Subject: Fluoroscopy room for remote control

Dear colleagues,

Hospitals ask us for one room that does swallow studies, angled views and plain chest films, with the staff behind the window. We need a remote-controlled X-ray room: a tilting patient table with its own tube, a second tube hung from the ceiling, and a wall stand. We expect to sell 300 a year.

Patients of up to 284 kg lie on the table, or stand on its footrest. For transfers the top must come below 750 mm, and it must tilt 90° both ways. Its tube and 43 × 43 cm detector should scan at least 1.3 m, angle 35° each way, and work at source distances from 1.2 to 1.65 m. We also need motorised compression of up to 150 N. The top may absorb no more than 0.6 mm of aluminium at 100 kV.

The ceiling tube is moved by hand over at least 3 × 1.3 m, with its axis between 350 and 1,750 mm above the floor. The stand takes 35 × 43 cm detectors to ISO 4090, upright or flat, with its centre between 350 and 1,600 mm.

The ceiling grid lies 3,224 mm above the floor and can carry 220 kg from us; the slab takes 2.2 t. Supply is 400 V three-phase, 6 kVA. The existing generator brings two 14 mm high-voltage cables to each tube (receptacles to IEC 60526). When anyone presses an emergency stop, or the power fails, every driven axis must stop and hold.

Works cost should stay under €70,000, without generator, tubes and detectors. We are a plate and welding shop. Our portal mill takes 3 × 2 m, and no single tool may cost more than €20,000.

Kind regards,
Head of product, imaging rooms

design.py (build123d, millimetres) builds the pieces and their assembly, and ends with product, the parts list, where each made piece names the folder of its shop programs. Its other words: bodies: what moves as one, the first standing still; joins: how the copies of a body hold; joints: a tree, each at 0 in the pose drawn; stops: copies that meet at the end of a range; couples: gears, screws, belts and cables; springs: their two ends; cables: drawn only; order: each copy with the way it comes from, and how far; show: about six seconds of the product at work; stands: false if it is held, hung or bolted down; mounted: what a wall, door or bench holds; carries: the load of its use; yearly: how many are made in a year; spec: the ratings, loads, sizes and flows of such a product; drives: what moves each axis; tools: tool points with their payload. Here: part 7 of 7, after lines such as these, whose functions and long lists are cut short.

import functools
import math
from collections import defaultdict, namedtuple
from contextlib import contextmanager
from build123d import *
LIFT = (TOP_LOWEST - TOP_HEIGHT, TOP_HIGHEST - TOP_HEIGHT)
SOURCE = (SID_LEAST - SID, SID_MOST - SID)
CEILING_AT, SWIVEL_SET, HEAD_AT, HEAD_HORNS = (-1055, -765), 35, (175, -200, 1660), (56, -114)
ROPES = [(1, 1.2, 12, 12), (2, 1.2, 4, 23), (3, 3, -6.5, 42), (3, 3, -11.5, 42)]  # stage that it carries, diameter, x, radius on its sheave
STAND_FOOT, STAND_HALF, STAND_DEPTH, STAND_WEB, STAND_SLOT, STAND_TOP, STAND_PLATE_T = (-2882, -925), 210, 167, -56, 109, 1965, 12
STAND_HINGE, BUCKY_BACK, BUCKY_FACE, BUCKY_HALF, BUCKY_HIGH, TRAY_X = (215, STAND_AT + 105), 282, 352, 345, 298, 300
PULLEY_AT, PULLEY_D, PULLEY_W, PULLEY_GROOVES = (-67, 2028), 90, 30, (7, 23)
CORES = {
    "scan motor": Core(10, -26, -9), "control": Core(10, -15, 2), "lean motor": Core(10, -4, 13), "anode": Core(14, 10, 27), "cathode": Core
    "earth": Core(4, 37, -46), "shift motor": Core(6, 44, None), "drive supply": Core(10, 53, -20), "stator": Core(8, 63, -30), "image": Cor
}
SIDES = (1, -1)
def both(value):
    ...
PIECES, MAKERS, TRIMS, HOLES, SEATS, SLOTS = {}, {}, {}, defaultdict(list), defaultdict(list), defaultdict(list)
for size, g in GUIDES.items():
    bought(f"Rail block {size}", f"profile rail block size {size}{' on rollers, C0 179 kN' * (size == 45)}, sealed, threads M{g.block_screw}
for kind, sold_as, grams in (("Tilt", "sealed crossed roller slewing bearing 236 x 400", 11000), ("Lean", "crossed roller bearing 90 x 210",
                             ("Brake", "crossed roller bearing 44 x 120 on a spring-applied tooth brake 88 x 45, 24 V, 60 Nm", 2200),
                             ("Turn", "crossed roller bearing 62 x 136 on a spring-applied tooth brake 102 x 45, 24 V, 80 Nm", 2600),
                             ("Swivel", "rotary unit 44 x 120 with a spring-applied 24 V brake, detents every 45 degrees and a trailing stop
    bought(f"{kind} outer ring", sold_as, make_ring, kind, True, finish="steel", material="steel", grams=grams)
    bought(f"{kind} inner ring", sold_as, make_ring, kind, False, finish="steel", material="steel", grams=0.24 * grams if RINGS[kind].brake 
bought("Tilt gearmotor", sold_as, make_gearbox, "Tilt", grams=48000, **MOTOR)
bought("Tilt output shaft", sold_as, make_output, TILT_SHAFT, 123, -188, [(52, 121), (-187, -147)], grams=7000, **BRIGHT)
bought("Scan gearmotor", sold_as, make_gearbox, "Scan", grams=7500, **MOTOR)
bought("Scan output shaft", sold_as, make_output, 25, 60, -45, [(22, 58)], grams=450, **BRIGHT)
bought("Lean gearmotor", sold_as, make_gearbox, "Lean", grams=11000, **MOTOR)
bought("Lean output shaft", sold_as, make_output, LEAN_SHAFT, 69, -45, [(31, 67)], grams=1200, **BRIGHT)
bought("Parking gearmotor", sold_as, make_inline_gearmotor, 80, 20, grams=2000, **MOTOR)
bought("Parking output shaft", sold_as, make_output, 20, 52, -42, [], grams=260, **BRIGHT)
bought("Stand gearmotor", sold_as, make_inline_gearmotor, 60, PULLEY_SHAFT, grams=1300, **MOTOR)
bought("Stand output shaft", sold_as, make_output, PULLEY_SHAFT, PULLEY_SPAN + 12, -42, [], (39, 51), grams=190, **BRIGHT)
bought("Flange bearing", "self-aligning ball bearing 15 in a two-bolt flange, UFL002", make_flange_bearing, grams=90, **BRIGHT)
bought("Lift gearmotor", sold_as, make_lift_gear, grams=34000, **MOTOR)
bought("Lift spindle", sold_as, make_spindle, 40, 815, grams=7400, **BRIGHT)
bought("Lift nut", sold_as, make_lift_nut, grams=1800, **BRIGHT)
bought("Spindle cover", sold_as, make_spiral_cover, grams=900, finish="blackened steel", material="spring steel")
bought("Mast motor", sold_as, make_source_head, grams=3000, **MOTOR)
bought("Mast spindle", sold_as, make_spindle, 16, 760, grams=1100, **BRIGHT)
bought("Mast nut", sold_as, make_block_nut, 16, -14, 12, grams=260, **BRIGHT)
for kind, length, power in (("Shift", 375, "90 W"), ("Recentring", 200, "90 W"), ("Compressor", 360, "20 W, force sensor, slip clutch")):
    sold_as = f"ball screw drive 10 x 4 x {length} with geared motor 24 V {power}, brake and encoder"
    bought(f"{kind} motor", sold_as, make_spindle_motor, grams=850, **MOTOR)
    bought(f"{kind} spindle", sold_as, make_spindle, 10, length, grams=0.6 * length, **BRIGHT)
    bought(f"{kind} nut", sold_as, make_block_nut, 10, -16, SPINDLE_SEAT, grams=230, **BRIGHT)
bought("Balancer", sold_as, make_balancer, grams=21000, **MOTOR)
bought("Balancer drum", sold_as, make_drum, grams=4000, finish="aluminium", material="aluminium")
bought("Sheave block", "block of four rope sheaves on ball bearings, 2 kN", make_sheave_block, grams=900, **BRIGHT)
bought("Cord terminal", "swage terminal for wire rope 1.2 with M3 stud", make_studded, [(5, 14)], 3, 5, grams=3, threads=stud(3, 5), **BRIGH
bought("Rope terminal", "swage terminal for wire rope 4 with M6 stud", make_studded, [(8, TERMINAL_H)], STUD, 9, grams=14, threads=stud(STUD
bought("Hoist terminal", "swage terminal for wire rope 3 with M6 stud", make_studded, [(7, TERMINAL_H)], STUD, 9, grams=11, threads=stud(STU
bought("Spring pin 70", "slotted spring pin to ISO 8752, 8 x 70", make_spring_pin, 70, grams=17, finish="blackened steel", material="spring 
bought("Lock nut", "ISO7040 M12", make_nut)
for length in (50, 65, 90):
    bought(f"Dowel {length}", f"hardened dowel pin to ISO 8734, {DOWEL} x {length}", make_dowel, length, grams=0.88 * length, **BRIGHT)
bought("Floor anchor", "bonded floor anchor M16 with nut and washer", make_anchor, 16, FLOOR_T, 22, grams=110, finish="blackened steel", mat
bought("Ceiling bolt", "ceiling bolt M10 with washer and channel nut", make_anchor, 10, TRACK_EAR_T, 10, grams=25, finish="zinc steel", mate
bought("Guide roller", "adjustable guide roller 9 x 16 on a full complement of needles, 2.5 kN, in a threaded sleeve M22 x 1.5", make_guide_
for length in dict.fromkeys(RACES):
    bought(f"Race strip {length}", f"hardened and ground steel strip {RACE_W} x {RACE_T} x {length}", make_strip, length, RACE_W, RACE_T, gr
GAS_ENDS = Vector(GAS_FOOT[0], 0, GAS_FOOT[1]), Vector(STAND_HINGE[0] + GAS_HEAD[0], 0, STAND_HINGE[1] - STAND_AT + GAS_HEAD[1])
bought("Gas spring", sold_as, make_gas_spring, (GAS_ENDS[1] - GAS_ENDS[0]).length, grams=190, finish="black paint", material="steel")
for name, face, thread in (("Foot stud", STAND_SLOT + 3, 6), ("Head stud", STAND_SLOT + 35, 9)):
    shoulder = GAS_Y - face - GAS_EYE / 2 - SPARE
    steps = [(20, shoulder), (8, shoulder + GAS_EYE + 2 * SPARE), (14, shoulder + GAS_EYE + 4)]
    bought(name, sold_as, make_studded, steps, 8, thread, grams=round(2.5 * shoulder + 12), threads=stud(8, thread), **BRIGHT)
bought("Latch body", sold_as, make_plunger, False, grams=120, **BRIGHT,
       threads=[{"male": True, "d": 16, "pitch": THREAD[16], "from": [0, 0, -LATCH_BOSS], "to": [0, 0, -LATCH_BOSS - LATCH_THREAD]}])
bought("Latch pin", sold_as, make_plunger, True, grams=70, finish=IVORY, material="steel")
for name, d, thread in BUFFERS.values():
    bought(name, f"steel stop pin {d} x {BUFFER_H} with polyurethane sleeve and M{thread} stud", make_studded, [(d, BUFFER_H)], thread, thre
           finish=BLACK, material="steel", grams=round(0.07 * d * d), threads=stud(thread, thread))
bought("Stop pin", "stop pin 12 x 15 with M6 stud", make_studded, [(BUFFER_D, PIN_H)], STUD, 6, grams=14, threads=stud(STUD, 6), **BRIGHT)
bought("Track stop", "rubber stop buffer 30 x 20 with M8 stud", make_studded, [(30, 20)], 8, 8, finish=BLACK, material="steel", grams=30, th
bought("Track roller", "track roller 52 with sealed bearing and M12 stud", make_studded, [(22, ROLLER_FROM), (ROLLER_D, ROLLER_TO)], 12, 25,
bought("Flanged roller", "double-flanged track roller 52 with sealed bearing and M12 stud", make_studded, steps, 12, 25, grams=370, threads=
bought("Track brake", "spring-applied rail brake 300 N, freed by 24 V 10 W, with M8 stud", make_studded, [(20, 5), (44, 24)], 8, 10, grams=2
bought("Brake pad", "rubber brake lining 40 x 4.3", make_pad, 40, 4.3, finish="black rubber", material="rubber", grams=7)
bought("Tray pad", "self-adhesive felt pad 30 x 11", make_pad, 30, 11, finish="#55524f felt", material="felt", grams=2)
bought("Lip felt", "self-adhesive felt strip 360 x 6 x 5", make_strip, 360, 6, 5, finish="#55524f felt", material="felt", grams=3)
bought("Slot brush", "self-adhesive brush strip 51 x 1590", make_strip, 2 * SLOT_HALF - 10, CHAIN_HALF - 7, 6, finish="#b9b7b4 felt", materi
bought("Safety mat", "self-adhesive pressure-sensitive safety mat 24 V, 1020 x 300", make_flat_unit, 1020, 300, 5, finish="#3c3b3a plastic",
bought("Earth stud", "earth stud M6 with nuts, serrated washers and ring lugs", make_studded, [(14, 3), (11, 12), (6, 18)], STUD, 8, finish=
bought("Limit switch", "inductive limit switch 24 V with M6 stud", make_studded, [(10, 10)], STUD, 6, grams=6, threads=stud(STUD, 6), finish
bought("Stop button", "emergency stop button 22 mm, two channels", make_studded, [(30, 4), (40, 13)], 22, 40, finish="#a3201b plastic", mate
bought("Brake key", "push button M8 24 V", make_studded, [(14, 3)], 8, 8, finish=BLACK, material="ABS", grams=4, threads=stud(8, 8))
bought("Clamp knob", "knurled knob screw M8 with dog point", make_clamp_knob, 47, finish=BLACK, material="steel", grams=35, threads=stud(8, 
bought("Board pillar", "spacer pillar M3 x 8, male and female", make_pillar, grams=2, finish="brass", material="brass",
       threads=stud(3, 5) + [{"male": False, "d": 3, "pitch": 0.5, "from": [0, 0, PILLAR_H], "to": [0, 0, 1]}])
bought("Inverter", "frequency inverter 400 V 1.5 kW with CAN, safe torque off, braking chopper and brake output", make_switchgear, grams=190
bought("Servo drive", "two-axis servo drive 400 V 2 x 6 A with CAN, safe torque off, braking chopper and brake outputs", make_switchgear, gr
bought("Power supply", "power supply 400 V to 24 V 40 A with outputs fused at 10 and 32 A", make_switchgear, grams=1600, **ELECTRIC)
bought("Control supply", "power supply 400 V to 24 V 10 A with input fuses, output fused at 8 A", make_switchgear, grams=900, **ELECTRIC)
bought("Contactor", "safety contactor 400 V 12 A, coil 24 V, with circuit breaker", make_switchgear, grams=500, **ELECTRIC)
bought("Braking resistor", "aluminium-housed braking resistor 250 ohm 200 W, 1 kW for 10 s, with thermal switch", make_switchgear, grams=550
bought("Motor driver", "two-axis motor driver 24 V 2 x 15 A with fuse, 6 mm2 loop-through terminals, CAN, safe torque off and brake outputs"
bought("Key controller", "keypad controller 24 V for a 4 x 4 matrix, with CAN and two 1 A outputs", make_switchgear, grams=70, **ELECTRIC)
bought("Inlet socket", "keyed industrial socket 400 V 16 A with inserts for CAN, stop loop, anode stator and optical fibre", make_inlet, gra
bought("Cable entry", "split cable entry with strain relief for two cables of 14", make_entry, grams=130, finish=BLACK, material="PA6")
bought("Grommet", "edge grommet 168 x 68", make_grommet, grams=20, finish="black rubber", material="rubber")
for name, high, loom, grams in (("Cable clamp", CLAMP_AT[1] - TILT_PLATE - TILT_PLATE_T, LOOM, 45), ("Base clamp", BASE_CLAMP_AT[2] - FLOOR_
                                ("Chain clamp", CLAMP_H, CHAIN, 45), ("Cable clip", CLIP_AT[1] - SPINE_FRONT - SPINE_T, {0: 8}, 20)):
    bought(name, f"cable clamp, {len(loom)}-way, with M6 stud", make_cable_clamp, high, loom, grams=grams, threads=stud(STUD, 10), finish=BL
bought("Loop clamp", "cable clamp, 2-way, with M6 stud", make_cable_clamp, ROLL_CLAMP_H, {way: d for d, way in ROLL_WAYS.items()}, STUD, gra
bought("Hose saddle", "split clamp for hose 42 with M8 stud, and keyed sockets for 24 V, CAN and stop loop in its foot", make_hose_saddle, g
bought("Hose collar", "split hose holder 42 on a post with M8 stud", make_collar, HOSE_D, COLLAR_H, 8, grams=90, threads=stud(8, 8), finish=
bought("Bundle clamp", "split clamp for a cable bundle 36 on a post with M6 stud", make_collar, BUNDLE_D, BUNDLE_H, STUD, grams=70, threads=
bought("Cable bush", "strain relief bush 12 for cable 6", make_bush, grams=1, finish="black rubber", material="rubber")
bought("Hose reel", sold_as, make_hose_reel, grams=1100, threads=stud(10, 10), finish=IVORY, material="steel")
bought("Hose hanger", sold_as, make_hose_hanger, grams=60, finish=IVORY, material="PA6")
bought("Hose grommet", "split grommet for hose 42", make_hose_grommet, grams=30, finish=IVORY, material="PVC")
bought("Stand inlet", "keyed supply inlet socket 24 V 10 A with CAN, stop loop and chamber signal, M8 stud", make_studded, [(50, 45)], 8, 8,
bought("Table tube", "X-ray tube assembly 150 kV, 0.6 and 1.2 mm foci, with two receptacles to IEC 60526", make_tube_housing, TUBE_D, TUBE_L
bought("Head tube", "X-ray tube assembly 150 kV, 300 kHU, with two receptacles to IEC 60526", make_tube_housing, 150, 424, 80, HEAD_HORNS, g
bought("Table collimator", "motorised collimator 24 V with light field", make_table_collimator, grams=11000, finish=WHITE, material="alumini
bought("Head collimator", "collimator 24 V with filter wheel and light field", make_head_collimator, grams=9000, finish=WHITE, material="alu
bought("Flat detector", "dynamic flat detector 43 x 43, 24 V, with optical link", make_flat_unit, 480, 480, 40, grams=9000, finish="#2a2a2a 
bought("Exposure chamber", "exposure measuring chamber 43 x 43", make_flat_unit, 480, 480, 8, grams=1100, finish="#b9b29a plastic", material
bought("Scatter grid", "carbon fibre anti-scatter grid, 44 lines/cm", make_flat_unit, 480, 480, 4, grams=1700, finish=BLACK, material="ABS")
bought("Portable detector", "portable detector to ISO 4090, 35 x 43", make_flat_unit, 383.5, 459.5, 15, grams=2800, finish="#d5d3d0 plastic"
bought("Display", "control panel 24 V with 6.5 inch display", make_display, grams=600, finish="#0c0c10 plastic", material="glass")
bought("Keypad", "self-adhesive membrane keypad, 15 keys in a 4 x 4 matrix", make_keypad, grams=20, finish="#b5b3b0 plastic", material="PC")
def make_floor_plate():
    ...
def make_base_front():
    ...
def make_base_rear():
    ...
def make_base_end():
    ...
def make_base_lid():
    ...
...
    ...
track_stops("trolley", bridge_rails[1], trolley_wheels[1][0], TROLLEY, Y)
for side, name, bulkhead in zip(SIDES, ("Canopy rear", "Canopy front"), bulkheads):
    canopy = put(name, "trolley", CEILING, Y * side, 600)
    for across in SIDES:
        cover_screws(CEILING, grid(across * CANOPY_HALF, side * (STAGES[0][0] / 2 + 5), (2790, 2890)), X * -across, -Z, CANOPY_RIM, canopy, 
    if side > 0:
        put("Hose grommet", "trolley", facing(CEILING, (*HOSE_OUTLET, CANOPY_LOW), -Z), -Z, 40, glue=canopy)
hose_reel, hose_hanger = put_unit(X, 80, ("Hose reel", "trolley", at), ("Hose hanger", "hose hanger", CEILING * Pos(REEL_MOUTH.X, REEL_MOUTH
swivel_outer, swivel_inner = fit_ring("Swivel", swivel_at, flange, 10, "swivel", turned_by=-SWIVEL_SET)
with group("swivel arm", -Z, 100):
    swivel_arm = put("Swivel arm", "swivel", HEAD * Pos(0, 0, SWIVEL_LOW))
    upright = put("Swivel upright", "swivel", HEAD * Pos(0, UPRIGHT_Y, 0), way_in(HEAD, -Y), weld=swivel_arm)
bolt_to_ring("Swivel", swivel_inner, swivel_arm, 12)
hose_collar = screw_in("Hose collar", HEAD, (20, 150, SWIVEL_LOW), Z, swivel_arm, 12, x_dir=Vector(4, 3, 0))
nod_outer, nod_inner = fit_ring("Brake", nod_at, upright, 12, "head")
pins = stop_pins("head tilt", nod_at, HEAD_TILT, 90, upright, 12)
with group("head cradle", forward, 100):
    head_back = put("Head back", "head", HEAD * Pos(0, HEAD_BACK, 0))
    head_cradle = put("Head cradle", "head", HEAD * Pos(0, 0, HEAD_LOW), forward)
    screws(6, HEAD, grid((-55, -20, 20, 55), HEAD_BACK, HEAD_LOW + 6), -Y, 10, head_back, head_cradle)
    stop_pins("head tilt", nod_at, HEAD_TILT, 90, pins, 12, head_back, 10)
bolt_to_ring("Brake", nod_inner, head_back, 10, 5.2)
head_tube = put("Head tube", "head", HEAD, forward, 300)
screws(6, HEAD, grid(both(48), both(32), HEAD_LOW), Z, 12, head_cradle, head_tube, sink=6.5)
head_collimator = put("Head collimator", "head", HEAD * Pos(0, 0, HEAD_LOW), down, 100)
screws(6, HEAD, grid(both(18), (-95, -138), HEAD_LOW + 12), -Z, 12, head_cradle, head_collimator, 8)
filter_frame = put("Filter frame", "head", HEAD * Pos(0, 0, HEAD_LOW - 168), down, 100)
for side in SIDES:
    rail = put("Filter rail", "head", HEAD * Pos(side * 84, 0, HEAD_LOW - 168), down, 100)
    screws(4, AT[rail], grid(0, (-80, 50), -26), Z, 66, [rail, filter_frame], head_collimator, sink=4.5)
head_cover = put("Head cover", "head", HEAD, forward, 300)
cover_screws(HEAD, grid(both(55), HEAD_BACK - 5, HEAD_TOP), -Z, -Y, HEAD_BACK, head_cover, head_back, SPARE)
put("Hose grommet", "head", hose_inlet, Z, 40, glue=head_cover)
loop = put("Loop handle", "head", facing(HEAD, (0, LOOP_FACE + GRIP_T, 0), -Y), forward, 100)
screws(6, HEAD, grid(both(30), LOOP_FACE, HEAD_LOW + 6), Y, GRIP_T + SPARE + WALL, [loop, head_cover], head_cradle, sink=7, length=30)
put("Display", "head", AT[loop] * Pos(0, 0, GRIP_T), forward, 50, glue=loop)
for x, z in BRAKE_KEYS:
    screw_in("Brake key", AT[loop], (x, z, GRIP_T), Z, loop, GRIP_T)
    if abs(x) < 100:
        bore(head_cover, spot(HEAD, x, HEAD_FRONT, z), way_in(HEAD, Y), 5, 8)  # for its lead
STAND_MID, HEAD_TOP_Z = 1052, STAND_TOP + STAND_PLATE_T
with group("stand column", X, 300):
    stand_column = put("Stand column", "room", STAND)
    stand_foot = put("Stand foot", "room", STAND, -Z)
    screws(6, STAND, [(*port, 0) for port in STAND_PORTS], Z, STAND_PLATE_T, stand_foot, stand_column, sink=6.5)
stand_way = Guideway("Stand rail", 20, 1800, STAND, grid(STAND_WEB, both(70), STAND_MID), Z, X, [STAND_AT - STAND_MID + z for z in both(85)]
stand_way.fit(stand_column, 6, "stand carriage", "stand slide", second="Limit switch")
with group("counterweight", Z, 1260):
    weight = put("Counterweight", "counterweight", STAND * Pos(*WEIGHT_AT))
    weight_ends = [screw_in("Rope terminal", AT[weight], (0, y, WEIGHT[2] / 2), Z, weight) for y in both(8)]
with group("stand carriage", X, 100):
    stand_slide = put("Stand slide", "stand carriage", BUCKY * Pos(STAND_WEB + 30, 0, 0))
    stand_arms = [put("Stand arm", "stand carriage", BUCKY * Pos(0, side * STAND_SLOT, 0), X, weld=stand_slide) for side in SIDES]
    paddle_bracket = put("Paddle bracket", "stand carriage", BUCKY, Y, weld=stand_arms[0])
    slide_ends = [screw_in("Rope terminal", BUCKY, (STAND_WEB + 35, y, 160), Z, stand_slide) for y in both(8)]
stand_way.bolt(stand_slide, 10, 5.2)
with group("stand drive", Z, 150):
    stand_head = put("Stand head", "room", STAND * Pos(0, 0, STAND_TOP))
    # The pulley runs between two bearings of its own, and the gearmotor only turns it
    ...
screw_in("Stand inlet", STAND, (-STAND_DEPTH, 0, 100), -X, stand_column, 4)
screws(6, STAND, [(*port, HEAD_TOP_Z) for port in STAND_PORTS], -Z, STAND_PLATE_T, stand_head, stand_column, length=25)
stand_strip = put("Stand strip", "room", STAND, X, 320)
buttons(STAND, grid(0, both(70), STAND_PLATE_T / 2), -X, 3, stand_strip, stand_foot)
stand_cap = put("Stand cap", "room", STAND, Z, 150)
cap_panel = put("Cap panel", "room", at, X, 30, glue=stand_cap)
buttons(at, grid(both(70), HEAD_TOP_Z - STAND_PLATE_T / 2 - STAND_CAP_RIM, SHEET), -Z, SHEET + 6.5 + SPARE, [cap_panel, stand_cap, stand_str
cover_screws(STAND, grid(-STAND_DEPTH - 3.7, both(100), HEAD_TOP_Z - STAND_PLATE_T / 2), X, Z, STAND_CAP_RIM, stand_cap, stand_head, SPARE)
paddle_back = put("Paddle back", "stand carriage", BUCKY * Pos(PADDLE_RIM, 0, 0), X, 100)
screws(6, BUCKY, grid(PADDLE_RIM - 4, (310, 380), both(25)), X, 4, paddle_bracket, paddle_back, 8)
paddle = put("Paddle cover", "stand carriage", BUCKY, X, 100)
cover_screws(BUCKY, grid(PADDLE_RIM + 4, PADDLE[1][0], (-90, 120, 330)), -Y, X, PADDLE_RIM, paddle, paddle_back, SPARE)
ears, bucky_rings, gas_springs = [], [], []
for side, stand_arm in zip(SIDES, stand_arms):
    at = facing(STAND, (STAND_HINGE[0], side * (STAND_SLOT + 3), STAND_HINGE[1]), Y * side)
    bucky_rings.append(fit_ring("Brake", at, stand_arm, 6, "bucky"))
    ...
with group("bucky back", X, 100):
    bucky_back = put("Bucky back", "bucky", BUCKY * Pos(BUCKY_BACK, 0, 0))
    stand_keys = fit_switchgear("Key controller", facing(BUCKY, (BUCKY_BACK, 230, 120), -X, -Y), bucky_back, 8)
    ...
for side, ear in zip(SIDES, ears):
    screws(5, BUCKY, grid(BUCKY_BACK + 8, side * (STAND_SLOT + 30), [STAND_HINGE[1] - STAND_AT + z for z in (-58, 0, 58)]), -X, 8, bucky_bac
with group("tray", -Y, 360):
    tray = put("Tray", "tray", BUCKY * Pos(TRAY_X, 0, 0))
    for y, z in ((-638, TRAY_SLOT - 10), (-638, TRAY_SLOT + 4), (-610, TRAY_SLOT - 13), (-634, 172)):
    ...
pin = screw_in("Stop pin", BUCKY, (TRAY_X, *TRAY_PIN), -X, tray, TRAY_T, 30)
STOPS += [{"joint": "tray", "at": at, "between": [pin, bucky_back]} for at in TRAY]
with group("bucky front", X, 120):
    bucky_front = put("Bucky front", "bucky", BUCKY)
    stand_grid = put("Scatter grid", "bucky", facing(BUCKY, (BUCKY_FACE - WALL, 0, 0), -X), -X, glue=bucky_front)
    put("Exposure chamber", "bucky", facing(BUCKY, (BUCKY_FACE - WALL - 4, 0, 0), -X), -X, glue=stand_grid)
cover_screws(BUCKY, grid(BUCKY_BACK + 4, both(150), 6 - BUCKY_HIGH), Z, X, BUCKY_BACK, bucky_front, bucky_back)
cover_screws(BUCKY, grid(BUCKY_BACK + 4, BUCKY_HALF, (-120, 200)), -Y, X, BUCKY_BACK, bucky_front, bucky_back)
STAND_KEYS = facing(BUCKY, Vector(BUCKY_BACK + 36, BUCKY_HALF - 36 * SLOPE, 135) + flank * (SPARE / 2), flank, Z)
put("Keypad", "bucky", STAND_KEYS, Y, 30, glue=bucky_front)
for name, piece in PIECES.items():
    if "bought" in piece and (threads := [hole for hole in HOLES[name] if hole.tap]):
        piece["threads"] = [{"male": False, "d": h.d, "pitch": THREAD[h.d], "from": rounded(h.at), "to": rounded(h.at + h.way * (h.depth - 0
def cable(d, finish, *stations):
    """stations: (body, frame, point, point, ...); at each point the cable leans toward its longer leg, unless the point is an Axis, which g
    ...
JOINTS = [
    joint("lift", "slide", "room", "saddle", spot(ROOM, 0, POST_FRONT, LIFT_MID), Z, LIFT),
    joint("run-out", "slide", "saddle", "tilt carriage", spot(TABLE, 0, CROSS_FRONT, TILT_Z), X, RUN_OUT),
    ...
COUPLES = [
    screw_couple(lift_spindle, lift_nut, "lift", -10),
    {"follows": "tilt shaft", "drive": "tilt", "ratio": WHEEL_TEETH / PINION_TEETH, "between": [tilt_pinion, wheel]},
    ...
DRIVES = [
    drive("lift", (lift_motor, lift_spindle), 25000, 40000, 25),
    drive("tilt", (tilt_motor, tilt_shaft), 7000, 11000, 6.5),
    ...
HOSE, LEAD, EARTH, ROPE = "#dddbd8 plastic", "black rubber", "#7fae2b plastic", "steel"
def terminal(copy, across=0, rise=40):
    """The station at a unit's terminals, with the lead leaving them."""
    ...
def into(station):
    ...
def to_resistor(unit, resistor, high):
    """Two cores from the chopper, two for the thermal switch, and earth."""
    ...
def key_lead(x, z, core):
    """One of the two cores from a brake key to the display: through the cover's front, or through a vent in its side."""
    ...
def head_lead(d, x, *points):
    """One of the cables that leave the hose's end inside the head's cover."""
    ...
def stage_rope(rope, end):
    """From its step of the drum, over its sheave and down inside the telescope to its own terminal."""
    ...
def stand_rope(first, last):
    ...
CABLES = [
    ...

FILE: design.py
    # In the head the hose gives out both high-voltage cables, the stator's, the collimator's and the display's
    *(head_lead(CORES["anode"].d, (side * 9, 0), (side * HEAD_HORNS[0] * 0.6, HEAD_HORNS[1], 48), *grid(side * HEAD_HORNS[0], HEAD_HORNS[1], (8, 0))) for side in SIDES),
    head_lead(CORES["stator"].d, (0, 13), (0, -98, 55), (0, -82, 36), (0, -68, 30)),
    head_lead(8, (6, -13), (30, -142, 50), (85, -146, 10), (93, -100, -18), (93, -72, -62), (88, -10, -84), (82, 42, -78), (80, 64, -64), (92, 65, -63)),
    cable(24, HOSE, ("head", HEAD, (116, 55, -125), (165, 58, -150), (215, 78, -205), (235, 120, -170), (215, 115, -100), (165, 75, -68), (125, 65, -63), (92, 65, -63))),
    head_lead(5, (-6, -13), (-5, -140, 62), (-3, -170, 53), (-2, LOOP_FACE, 52)),
    cable(4, LEAD, ("head", HEAD, (0, LOOP_FACE, 50), (0, -170, 50), (55, -158, 72), (75, -80, 80), (30, 45, 80), (5, 74, 25), (0, 88, 10), (0, 98, 22))),
    cable(4, LEAD, ("head", HEAD, (3, LOOP_FACE, 52), (3, -172, 52), (58, -164, 74), (82, -80, 80), (40, 40, 84), (25, 70, 55), (10, 74, 20), (5, 92, 0)), ("swivel", HEAD, (0, 165, 0), (-70, 205, 5), (-155, 200, 20), (-170, 200, 55), (-154, 200, 66))),
    *(key_lead(*key, core) for key in BRAKE_KEYS for core in both(0.8)),
    *map(stage_rope, ROPES, rope_ends),
    # Wall stand
    cable(35, HOSE, ("bucky", BUCKY, (BUCKY_BACK + 8, 258, -130), (235, 250, -135), (165, 100, -205), (128, -10, -275)),
          ("stand carriage", STAND, (120, -28, 860), (120, -3, 712), (120, 87, 549), (120, 218, 476), (120, 323, 530), (120, 351, 727), (118, 340, 930), (75, 360, 1050), (15, 388, 990), (-45, 385, 880)),
          ("room", STAND, (-75, 335, 790), (-140, 250, 752), (-197, 130, 690), (-197, 20, 400), (-197, 0, 125))),
    cable(6, LEAD, ("bucky", BUCKY, (BUCKY_BACK + 8, 258, -130), (320, 262, -130), (338, 255, -130), (341, 240, -130))),
    cable(4, LEAD, ("bucky", STAND_KEYS, *grid(-100, 0, (0, -8, -16))), ("bucky", BUCKY, (314, 305, -10), (304, 280, -90), (292, 268, -116), (272, 264, -108), (245, 250, -20)), into(terminal(stand_keys, -12, 16))),
    cable(5, LEAD, ("bucky", BUCKY, (262, 250, -112), (235, 236, -50)), into(terminal(stand_keys, 0, 22))),
    cable(4, LEAD, terminal(stand_keys, 12, 16), ("bucky", BUCKY, (218, 185, 103), (215, 140, 105), (215, 124, 125))),
    cable(4, LEAD, ("bucky", BUCKY, (215, 124, 85), (215, 100, 100), (215, -100, 100), (215, -124, 85))),
    cable(8, LEAD, ("room", STAND, (8 - STAND_DEPTH, 0, 100), (-130, -30, 100), (-112, -140, 130), (*STAND_DUCT, 190), (*STAND_DUCT, 1000), (*STAND_DUCT, HEAD_TOP_Z), (-110, -160, 2025)), into(terminal(stand_driver, 0, 18))),
    cable(6, LEAD, terminal(stand_driver, -15, 25), ("room", STAND, (-135, -40, 2062), (-135, 90, 2050), (-110, 136, 2035), (PULLEY_AT[0] - 22, 138, PULLEY_AT[1]))),
    cable(4, LEAD, terminal(stand_driver, 15, 20), ("room", STAND, (-50, -128, 2020), (-40, -130, HEAD_TOP_Z), (-38, -115, 1945), (-36, -40, 1950), (-34, 40, 1940)), ("room", AT[stand_way.switches[1]], (0, 15, 5), (0, 5, 5))),
    cable(4, LEAD, ("room", AT[stand_way.switches[1]], (0, -5, 5), (0, -20, 5)), ("room", STAND, (-40, 125, 1900), (-45, 135, 1000), (-40, 125, 200)), ("room", AT[stand_way.switches[0]], (0, -20, 5), (0, -5, 5))),
    *map(stand_rope, slide_ends, weight_ends),
    # Braking resistors
    *map(to_resistor, (lift_inverter, tilt_inverter, servo_drive), resistors, (290, 305, 320)),
]


def copies_of(name):
    return [at * MAKERS[name]() for at in PLACES[name]]


if __name__ == "__main__":
    assembly = Compound(children=[
        *[at * make_floor_plate() for at in PLACES["Floor plate"]],  # Floor plate
        *[at * make_base_front() for at in PLACES["Base front"]],  # Base front
        *[at * make_base_rear() for at in PLACES["Base rear"]],  # Base rear
        *[at * make_base_end() for at in PLACES["Base end"]],  # Base end
        *[at * make_base_lid() for at in PLACES["Base lid"]],  # Base lid
        *[at * make_lift_post() for at in PLACES["Lift post"]],  # Lift post
        *[at * make_post_cap() for at in PLACES["Post cap"]],  # Post cap
        *[at * make_girder() for at in PLACES["Girder"]],  # Girder
        *[at * make_post_tie() for at in PLACES["Post tie"]],  # Post tie
        *[at * make_saddle_plate() for at in PLACES["Saddle plate"]],  # Saddle plate
        *[at * make_saddle_rib() for at in PLACES["Saddle rib"]],  # Saddle rib
        *[at * make_saddle_web() for at in PLACES["Saddle web"]],  # Saddle web
        *[at * make_nut_shelf() for at in PLACES["Nut shelf"]],  # Nut shelf
        *[at * make_cross_beam() for at in PLACES["Cross beam"]],  # Cross beam
        *[at * make_cross_beam_cap() for at in PLACES["Cross beam cap"]],  # Cross beam cap
        *[at * make_rack_ledge() for at in PLACES["Rack ledge"]],  # Rack ledge
        *[at * make_rack() for at in PLACES["Rack"]],  # Rack
        *[at * make_tilt_plate() for at in PLACES["Tilt plate"]],  # Tilt plate
        *[at * make_tilt_wheel() for at in PLACES["Tilt wheel"]],  # Tilt wheel
        *[at * make_tilt_pinion() for at in PLACES["Tilt pinion"]],  # Tilt pinion
        *[at * make_run_out_gear() for at in PLACES["Run-out gear"]],  # Run-out gear
        *[at * make_gear_guard() for at in PLACES["Gear guard"]],  # Gear guard
        *[at * make_guard_lug() for at in PLACES["Guard lug"]],  # Guard lug
        *[at * make_runner_plate() for at in PLACES["Runner plate"]],  # Runner plate
        *[at * make_runner_band() for at in PLACES["Runner band"]],  # Runner band
        *[at * make_runner_lid() for at in PLACES["Runner lid"]],  # Runner lid
        *[at * make_pinion() for at in PLACES["Pinion"]],  # Pinion
        *[at * make_lean_pinion() for at in PLACES["Lean pinion"]],  # Lean pinion
        *[at * make_beam_front() for at in PLACES["Beam front"]],  # Beam front
        *[at * make_beam_rear() for at in PLACES["Beam rear"]],  # Beam rear
        *[at * make_tilt_flange() for at in PLACES["Tilt flange"]],  # Tilt flange
        *[at * make_chain_trough() for at in PLACES["Chain trough"]],  # Chain trough
        *[at * make_beam_roof() for at in PLACES["Beam roof"]],  # Beam roof
        *[at * make_beam_belly() for at in PLACES["Beam belly"]],  # Beam belly
        *[at * make_beam_rib() for at in PLACES["Beam rib"]],  # Beam rib
        *[at * make_beam_end() for at in PLACES["Beam end"]],  # Beam end
        *[at * make_rack_guard() for at in PLACES["Rack guard"]],  # Rack guard
        *[at * make_head_end_cap() for at in PLACES["Head end cap"]],  # Head end cap
        *[at * make_foot_end_cap() for at in PLACES["Foot end cap"]],  # Foot end cap
        *[at * make_end_arm() for at in PLACES["End arm"]],  # End arm
        *[at * make_head_arm() for at in PLACES["Head arm"]],  # Head arm
        *[at * make_arm_pad() for at in PLACES["Arm pad"]],  # Arm pad
        *[at * make_nut_lug() for at in PLACES["Nut lug"]],  # Nut lug
        *[at * make_slide_plate() for at in PLACES["Slide plate"]],  # Slide plate
        *[at * make_head_slide() for at in PLACES["Head slide"]],  # Head slide
        *[at * make_top_seat() for at in PLACES["Top seat"]],  # Top seat
        *[at * make_arm_sleeve() for at in PLACES["Arm sleeve"]],  # Arm sleeve
        *[at * make_head_sleeve() for at in PLACES["Head sleeve"]],  # Head sleeve
        *[at * make_sleeve_cap() for at in PLACES["Sleeve cap"]],  # Sleeve cap
        *[at * make_drive_blister() for at in PLACES["Drive blister"]],  # Drive blister
        *[at * make_edge_rail() for at in PLACES["Edge rail"]],  # Edge rail
        *[at * make_rail_cap() for at in PLACES["Rail cap"]],  # Rail cap
        *[at * make_top_skin() for at in PLACES["Top skin"]],  # Top skin
        *[at * make_top_core() for at in PLACES["Top core"]],  # Top core
        *[at * make_top_end_bar() for at in PLACES["Top end bar"]],  # Top end bar
        *[at * make_front_bracket() for at in PLACES["Front bracket"]],  # Front bracket
        *[at * make_rear_bracket() for at in PLACES["Rear bracket"]],  # Rear bracket
        *[at * make_foot_board() for at in PLACES["Foot board"]],  # Foot board
        *[at * make_tie_bar() for at in PLACES["Tie bar"]],  # Tie bar
        *[at * make_latch_grip() for at in PLACES["Latch grip"]],  # Latch grip
        *[at * make_grip_clamp() for at in PLACES["Grip clamp"]],  # Grip clamp
        *[at * make_hand_grip() for at in PLACES["Hand grip"]],  # Hand grip
        *[at * make_scan_plate() for at in PLACES["Scan plate"]],  # Scan plate
        *[at * make_scan_deck() for at in PLACES["Scan deck"]],  # Scan deck
        *[at * make_deck_pad() for at in PLACES["Deck pad"]],  # Deck pad
        *[at * make_chain_post() for at in PLACES["Chain post"]],  # Chain post
        *[at * make_lean_sector() for at in PLACES["Lean sector"]],  # Lean sector
        *[at * make_arch_cover() for at in PLACES["Arch cover"]],  # Arch cover
        *[at * make_right_scan_hood() for at in PLACES["Right scan hood"]],  # Right scan hood
        *[at * make_left_scan_hood() for at in PLACES["Left scan hood"]],  # Left scan hood
        *[at * make_column_apron() for at in PLACES["Column apron"]],  # Column apron
        *[at * make_apron_pane() for at in PLACES["Apron pane"]],  # Apron pane
        *[at * make_apron_post() for at in PLACES["Apron post"]],  # Apron post
        *[at * make_detector_back() for at in PLACES["Detector back"]],  # Detector back
        *[at * make_right_frame() for at in PLACES["Right frame"]],  # Right frame
        *[at * make_left_frame() for at in PLACES["Left frame"]],  # Left frame
        *[at * make_detector_shelf() for at in PLACES["Detector shelf"]],  # Detector shelf
        *[at * make_housing_pan() for at in PLACES["Housing pan"]],  # Housing pan
        *[at * make_right_panel() for at in PLACES["Right panel"]],  # Right panel
        *[at * make_left_panel() for at in PLACES["Left panel"]],  # Left panel
        *[at * make_button_collar() for at in PLACES["Button collar"]],  # Button collar
        *[at * make_housing_lid() for at in PLACES["Housing lid"]],  # Housing lid
        *[at * make_nose_bar() for at in PLACES["Nose bar"]],  # Nose bar
        *[at * make_housing_nose() for at in PLACES["Housing nose"]],  # Housing nose
        *[at * make_column_side() for at in PLACES["Column side"]],  # Column side
        *[at * make_column_web() for at in PLACES["Column web"]],  # Column web
        *[at * make_column_front() for at in PLACES["Column front"]],  # Column front
        *[at * make_column_shelf() for at in PLACES["Column shelf"]],  # Column shelf
        *[at * make_column_sole() for at in PLACES["Column sole"]],  # Column sole
        *[at * make_column_floor() for at in PLACES["Column floor"]],  # Column floor
        *[at * make_column_rib() for at in PLACES["Column rib"]],  # Column rib
        *[at * make_column_spine() for at in PLACES["Column spine"]],  # Column spine
        *[at * make_lean_plate() for at in PLACES["Lean plate"]],  # Lean plate
        *[at * make_lean_guard() for at in PLACES["Lean guard"]],  # Lean guard
        *[at * make_shroud_side() for at in PLACES["Shroud side"]],  # Shroud side
        *[at * make_shroud_back() for at in PLACES["Shroud back"]],  # Shroud back
        *[at * make_column_boot() for at in PLACES["Column boot"]],  # Column boot
        *[at * make_boot_collar() for at in PLACES["Boot collar"]],  # Boot collar
        *[at * make_column_strip() for at in PLACES["Column strip"]],  # Column strip
        *[at * make_mast() for at in PLACES["Mast"]],  # Mast
        *[at * make_mast_lid() for at in PLACES["Mast lid"]],  # Mast lid
        *[at * make_mast_cap() for at in PLACES["Mast cap"]],  # Mast cap
        *[at * make_arm_root() for at in PLACES["Arm root"]],  # Arm root
        *[at * make_arm_cheek() for at in PLACES["Arm cheek"]],  # Arm cheek
        *[at * make_arm_nose() for at in PLACES["Arm nose"]],  # Arm nose
        *[at * make_right_arm_cover() for at in PLACES["Right arm cover"]],  # Right arm cover
        *[at * make_left_arm_cover() for at in PLACES["Left arm cover"]],  # Left arm cover
        *[at * make_cradle_back() for at in PLACES["Cradle back"]],  # Cradle back
        *[at * make_cradle_plate() for at in PLACES["Cradle plate"]],  # Cradle plate
        *[at * make_cradle_gusset() for at in PLACES["Cradle gusset"]],  # Cradle gusset
        *[at * make_tube_hood() for at in PLACES["Tube hood"]],  # Tube hood
        *[at * make_tube_handle() for at in PLACES["Tube handle"]],  # Tube handle
        *[at * make_handle_spacer() for at in PLACES["Handle spacer"]],  # Handle spacer
        *[at * make_compressor_slide() for at in PLACES["Compressor slide"]],  # Compressor slide
        *[at * make_compressor_leg() for at in PLACES["Compressor leg"]],  # Compressor leg
        *[at * make_compressor_face() for at in PLACES["Compressor face"]],  # Compressor face
        *[at * make_park_bracket() for at in PLACES["Park bracket"]],  # Park bracket
        *[at * make_compressor_cover() for at in PLACES["Compressor cover"]],  # Compressor cover
        *[at * make_compressor_skirt() for at in PLACES["Compressor skirt"]],  # Compressor skirt
        *[at * make_hinge_boss() for at in PLACES["Hinge boss"]],  # Hinge boss
        *[at * make_park_crank() for at in PLACES["Park crank"]],  # Park crank
        *[at * make_cone_rod() for at in PLACES["Cone rod"]],  # Cone rod
        *[at * make_compression_cone() for at in PLACES["Compression cone"]],  # Compression cone
        *[at * make_cone_lid() for at in PLACES["Cone lid"]],  # Cone lid
        *[at * make_interface_board() for at in PLACES["Interface board"]],  # Interface board
        *[at * make_ceiling_rail() for at in PLACES["Ceiling rail"]],  # Ceiling rail
        *[at * make_bridge_rail() for at in PLACES["Bridge rail"]],  # Bridge rail

        *[at * make_bridge_truck() for at in PLACES["Bridge truck"]],  # Bridge truck
        *[at * make_trolley_cheek() for at in PLACES["Trolley cheek"]],  # Trolley cheek
        *[at * make_trolley_bulkhead() for at in PLACES["Trolley bulkhead"]],  # Trolley bulkhead
        *[at * make_canopy_front() for at in PLACES["Canopy front"]],  # Canopy front
        *[at * make_canopy_rear() for at in PLACES["Canopy rear"]],  # Canopy rear
        *[at * make_first_stage() for at in PLACES["First stage"]],  # First stage
        *[at * make_second_stage() for at in PLACES["Second stage"]],  # Second stage
        *[at * make_third_stage() for at in PLACES["Third stage"]],  # Third stage
        *[at * make_fourth_stage() for at in PLACES["Fourth stage"]],  # Fourth stage
        *[at * make_rope_anchor() for at in PLACES["Rope anchor"]],  # Rope anchor
        *[at * make_first_collar() for at in PLACES["First collar"]],  # First collar
        *[at * make_second_collar() for at in PLACES["Second collar"]],  # Second collar
        *[at * make_swivel_flange() for at in PLACES["Swivel flange"]],  # Swivel flange
        *[at * make_swivel_arm() for at in PLACES["Swivel arm"]],  # Swivel arm
        *[at * make_swivel_upright() for at in PLACES["Swivel upright"]],  # Swivel upright
        *[at * make_head_back() for at in PLACES["Head back"]],  # Head back
        *[at * make_head_cradle() for at in PLACES["Head cradle"]],  # Head cradle
        *[at * make_head_cover() for at in PLACES["Head cover"]],  # Head cover
        *[at * make_loop_handle() for at in PLACES["Loop handle"]],  # Loop handle
        *[at * make_filter_frame() for at in PLACES["Filter frame"]],  # Filter frame
        *[at * make_filter_rail() for at in PLACES["Filter rail"]],  # Filter rail
        *[at * make_stand_column() for at in PLACES["Stand column"]],  # Stand column
        *[at * make_stand_foot() for at in PLACES["Stand foot"]],  # Stand foot
        *[at * make_stand_head() for at in PLACES["Stand head"]],  # Stand head
        *[at * make_stand_strip() for at in PLACES["Stand strip"]],  # Stand strip
        *[at * make_stand_cap() for at in PLACES["Stand cap"]],  # Stand cap
        *[at * make_cap_panel() for at in PLACES["Cap panel"]],  # Cap panel
        *[at * make_counterweight() for at in PLACES["Counterweight"]],  # Counterweight
        *[at * make_pulley_bracket() for at in PLACES["Pulley bracket"]],  # Pulley bracket
        *[at * make_rope_pulley() for at in PLACES["Rope pulley"]],  # Rope pulley
        *[at * make_stand_slide() for at in PLACES["Stand slide"]],  # Stand slide
        *[at * make_stand_arm() for at in PLACES["Stand arm"]],  # Stand arm
        *[at * make_bucky_ear() for at in PLACES["Bucky ear"]],  # Bucky ear
        *[at * make_bucky_back() for at in PLACES["Bucky back"]],  # Bucky back
        *[at * make_bucky_front() for at in PLACES["Bucky front"]],  # Bucky front
        *[at * make_tray_guide() for at in PLACES["Tray guide"]],  # Tray guide
        *[at * make_tray() for at in PLACES["Tray"]],  # Tray
        *[at * make_tray_handle() for at in PLACES["Tray handle"]],  # Tray handle
        *[at * make_cassette_clamp() for at in PLACES["Cassette clamp"]],  # Cassette clamp
        *[at * make_patient_grip() for at in PLACES["Patient grip"]],  # Patient grip
        *[at * make_paddle_bracket() for at in PLACES["Paddle bracket"]],  # Paddle bracket
        *[at * make_paddle_back() for at in PLACES["Paddle back"]],  # Paddle back
        *[at * make_paddle_cover() for at in PLACES["Paddle cover"]],  # Paddle cover
        *copies_of("Rail block 20"),  # Rail block 20
        *copies_of("Rail block 30"),  # Rail block 30
        *copies_of("Rail block 45"),  # Rail block 45
        *copies_of("Tilt outer ring"),  # Tilt outer ring
        *copies_of("Tilt inner ring"),  # Tilt inner ring
        *copies_of("Lean outer ring"),  # Lean outer ring
        *copies_of("Lean inner ring"),  # Lean inner ring
        *copies_of("Brake outer ring"),  # Brake outer ring
        *copies_of("Brake inner ring"),  # Brake inner ring
        *copies_of("Turn outer ring"),  # Turn outer ring
        *copies_of("Turn inner ring"),  # Turn inner ring
        *copies_of("Swivel outer ring"),  # Swivel outer ring
        *copies_of("Swivel inner ring"),  # Swivel inner ring
        *copies_of("Tilt gearmotor"),  # Tilt gearmotor
        *copies_of("Tilt output shaft"),  # Tilt output shaft
        *copies_of("Scan gearmotor"),  # Scan gearmotor
        *copies_of("Scan output shaft"),  # Scan output shaft
        *copies_of("Lean gearmotor"),  # Lean gearmotor
        *copies_of("Lean output shaft"),  # Lean output shaft
        *copies_of("Parking gearmotor"),  # Parking gearmotor
        *copies_of("Parking output shaft"),  # Parking output shaft
        *copies_of("Stand gearmotor"),  # Stand gearmotor
        *copies_of("Stand output shaft"),  # Stand output shaft
        *copies_of("Flange bearing"),  # Flange bearing
        *copies_of("Lift gearmotor"),  # Lift gearmotor
        *copies_of("Lift spindle"),  # Lift spindle
        *copies_of("Lift nut"),  # Lift nut
        *copies_of("Spindle cover"),  # Spindle cover
        *copies_of("Mast motor"),  # Mast motor
        *copies_of("Mast spindle"),  # Mast spindle
        *copies_of("Mast nut"),  # Mast nut
        *copies_of("Shift motor"),  # Shift motor
        *copies_of("Shift spindle"),  # Shift spindle
        *copies_of("Shift nut"),  # Shift nut
        *copies_of("Recentring motor"),  # Recentring motor
        *copies_of("Recentring spindle"),  # Recentring spindle
        *copies_of("Recentring nut"),  # Recentring nut
        *copies_of("Compressor motor"),  # Compressor motor
        *copies_of("Compressor spindle"),  # Compressor spindle
        *copies_of("Compressor nut"),  # Compressor nut
        *copies_of("Balancer"),  # Balancer
        *copies_of("Balancer drum"),  # Balancer drum
        *copies_of("Sheave block"),  # Sheave block
        *copies_of("Cord terminal"),  # Cord terminal
        *copies_of("Rope terminal"),  # Rope terminal
        *copies_of("Hoist terminal"),  # Hoist terminal
        *copies_of("Spring pin 70"),  # Spring pin 70
        *copies_of("Lock nut"),  # Lock nut
        *copies_of("Dowel 50"),  # Dowel 50
        *copies_of("Dowel 65"),  # Dowel 65
        *copies_of("Dowel 90"),  # Dowel 90
        *copies_of("Floor anchor"),  # Floor anchor
        *copies_of("Ceiling bolt"),  # Ceiling bolt
        *copies_of("Guide roller"),  # Guide roller
        *copies_of("Race strip 731"),  # Race strip 731
        *copies_of("Race strip 751"),  # Race strip 751
        *copies_of("Gas spring"),  # Gas spring
        *copies_of("Foot stud"),  # Foot stud
        *copies_of("Head stud"),  # Head stud
        *copies_of("Latch body"),  # Latch body
        *copies_of("Latch pin"),  # Latch pin
        *copies_of("End buffer"),  # End buffer
        *copies_of("Large buffer"),  # Large buffer
        *copies_of("Lift buffer"),  # Lift buffer
        *copies_of("Stop pin"),  # Stop pin
        *copies_of("Track stop"),  # Track stop
        *copies_of("Track roller"),  # Track roller
        *copies_of("Flanged roller"),  # Flanged roller
        *copies_of("Track brake"),  # Track brake
        *copies_of("Brake pad"),  # Brake pad
        *copies_of("Tray pad"),  # Tray pad
        *copies_of("Lip felt"),  # Lip felt
        *copies_of("Slot brush"),  # Slot brush
        *copies_of("Safety mat"),  # Safety mat
        *copies_of("Earth stud"),  # Earth stud
        *copies_of("Limit switch"),  # Limit switch
        *copies_of("Stop button"),  # Stop button
        *copies_of("Brake key"),  # Brake key
        *copies_of("Clamp knob"),  # Clamp knob
        *copies_of("Board pillar"),  # Board pillar
        *copies_of("Inverter"),  # Inverter
        *copies_of("Servo drive"),  # Servo drive
        *copies_of("Power supply"),  # Power supply
        *copies_of("Control supply"),  # Control supply
        *copies_of("Contactor"),  # Contactor
        *copies_of("Braking resistor"),  # Braking resistor
        *copies_of("Motor driver"),  # Motor driver
        *copies_of("Key controller"),  # Key controller
        *copies_of("Inlet socket"),  # Inlet socket
        *copies_of("Cable entry"),  # Cable entry
        *copies_of("Grommet"),  # Grommet
        *copies_of("Cable clamp"),  # Cable clamp
        *copies_of("Base clamp"),  # Base clamp
        *copies_of("Chain clamp"),  # Chain clamp
        *copies_of("Cable clip"),  # Cable clip
        *copies_of("Loop clamp"),  # Loop clamp
        *copies_of("Hose saddle"),  # Hose saddle
        *copies_of("Hose collar"),  # Hose collar
        *copies_of("Bundle clamp"),  # Bundle clamp
        *copies_of("Cable bush"),  # Cable bush
        *copies_of("Hose reel"),  # Hose reel
        *copies_of("Hose hanger"),  # Hose hanger
        *copies_of("Hose grommet"),  # Hose grommet
        *copies_of("Stand inlet"),  # Stand inlet
        *copies_of("Table tube"),  # Table tube
        *copies_of("Head tube"),  # Head tube
        *copies_of("Table collimator"),  # Table collimator
        *copies_of("Head collimator"),  # Head collimator
        *copies_of("Flat detector"),  # Flat detector
        *copies_of("Exposure chamber"),  # Exposure chamber
        *copies_of("Scatter grid"),  # Scatter grid
        *copies_of("Portable detector"),  # Portable detector
        *copies_of("Display"),  # Display
        *copies_of("Keypad"),  # Keypad
        *copies_of("Lift rail"),  # Lift rail
        *copies_of("Cross rail"),  # Cross rail
        *copies_of("Scan rail"),  # Scan rail
        *copies_of("Deck rail"),  # Deck rail
        *copies_of("Shift rail"),  # Shift rail
        *copies_of("Head rail"),  # Head rail

        *copies_of("Recentring rail"),  # Recentring rail
        *copies_of("Compressor rail"),  # Compressor rail
        *copies_of("Mast rail"),  # Mast rail
        *copies_of("Stand rail"),  # Stand rail
        *copies_of("Button screw M4x10"),  # Button screw M4x10
        *copies_of("Button screw M4x12"),  # Button screw M4x12
        *copies_of("Button screw M4x8"),  # Button screw M4x8
        *copies_of("Cap screw M10x25"),  # Cap screw M10x25
        *copies_of("Cap screw M10x30"),  # Cap screw M10x30
        *copies_of("Cap screw M10x45"),  # Cap screw M10x45
        *copies_of("Cap screw M10x90"),  # Cap screw M10x90
        *copies_of("Cap screw M12x35"),  # Cap screw M12x35
        *copies_of("Cap screw M3x6"),  # Cap screw M3x6
        *copies_of("Cap screw M4x10"),  # Cap screw M4x10
        *copies_of("Cap screw M4x12"),  # Cap screw M4x12
        *copies_of("Cap screw M4x16"),  # Cap screw M4x16
        *copies_of("Cap screw M4x20"),  # Cap screw M4x20
        *copies_of("Cap screw M4x25"),  # Cap screw M4x25
        *copies_of("Cap screw M4x65"),  # Cap screw M4x65
        *copies_of("Cap screw M5x10"),  # Cap screw M5x10
        *copies_of("Cap screw M5x12"),  # Cap screw M5x12
        *copies_of("Cap screw M5x16"),  # Cap screw M5x16
        *copies_of("Cap screw M5x20"),  # Cap screw M5x20
        *copies_of("Cap screw M5x25"),  # Cap screw M5x25
        *copies_of("Cap screw M5x30"),  # Cap screw M5x30
        *copies_of("Cap screw M5x50"),  # Cap screw M5x50
        *copies_of("Cap screw M6x12"),  # Cap screw M6x12
        *copies_of("Cap screw M6x16"),  # Cap screw M6x16
        *copies_of("Cap screw M6x20"),  # Cap screw M6x20
        *copies_of("Cap screw M6x25"),  # Cap screw M6x25
        *copies_of("Cap screw M6x30"),  # Cap screw M6x30
        *copies_of("Cap screw M6x60"),  # Cap screw M6x60
        *copies_of("Cap screw M6x70"),  # Cap screw M6x70
        *copies_of("Cap screw M8x20"),  # Cap screw M8x20
        *copies_of("Cap screw M8x25"),  # Cap screw M8x25
        *copies_of("Cap screw M8x30"),  # Cap screw M8x30
        *copies_of("Cap screw M8x35"),  # Cap screw M8x35
        *copies_of("Set screw M6x10"),  # Set screw M6x10
        *copies_of("Set screw M6x12"),  # Set screw M6x12
        *copies_of("Set screw M6x8"),  # Set screw M6x8
    ])

product = {
    "name": "Fluoroscopy X-ray room with tilting table, ceiling tube and wall stand",
    "yearly": 300,
    "pieces": {name: piece for name, piece in PIECES.items() if PLACES[name]},
    "bodies": {body: [copy for copy in BODY if BODY[copy] == body] for body in dict.fromkeys(BODY.values())},
    "joins": JOINS,
    "joints": JOINTS,
    "stops": STOPS,
    "couples": COUPLES,
    "springs": [
        {"copy": spindle_cover, "from": ["room", rounded(AT[spindle_cover].position)], "to": ["saddle", rounded(spot(AT[lift_nut], 0, 0, -16))]},
        *({"copy": spring, "from": ["stand carriage", rounded(AT[spring].position)], "to": ["bucky", rounded(AT[spring].position + GAS_ENDS[1] - GAS_ENDS[0])]} for spring in gas_springs),
    ],
    "drives": DRIVES,
    "tools": [{"on": board, "at": rounded(spot(TABLE, 0, 0, 0)), "payload_kg": 284}],
    "cables": CABLES,
    "order": STEPS[0],
    "show": [
        {"move": {"scan": 420, "lean": -28, "recentring": 42, "top shift": -120, "bridge": 500, "stand slide": 450, "tray": 330}, "seconds": 1.5},
        {"move": {"scan": 0, "lean": 0, "recentring": 0, "top shift": 0, "lift": LIFT[1], "telescope": -170, "hose cord": 440, "trolley": -400}, "seconds": 1.5},
        {"move": {"tilt": 90, "source distance": 450, "head tilt": 60, "head swivel": -SWIVEL_SET - 45}, "seconds": 2.5},
        {"move": {"compressor parking": 180}, "seconds": 1.5},
        {"move": {"scan": -450, "compressor": -150, "source distance": SOURCE[1], "stand tilt": 60}, "seconds": 1.5},
    ],
    "carries": [{"on": [board], "newtons": 2790}, {"on": [foot_board], "newtons": 2790, "way": [1, 0, 0]}],
    "stands": False,
    "mounted": [floor, stand_foot, *ceiling_rails, *anchors],
    "spec": {"grams": 1700000, "volts": 400, "watts": 6000},
}
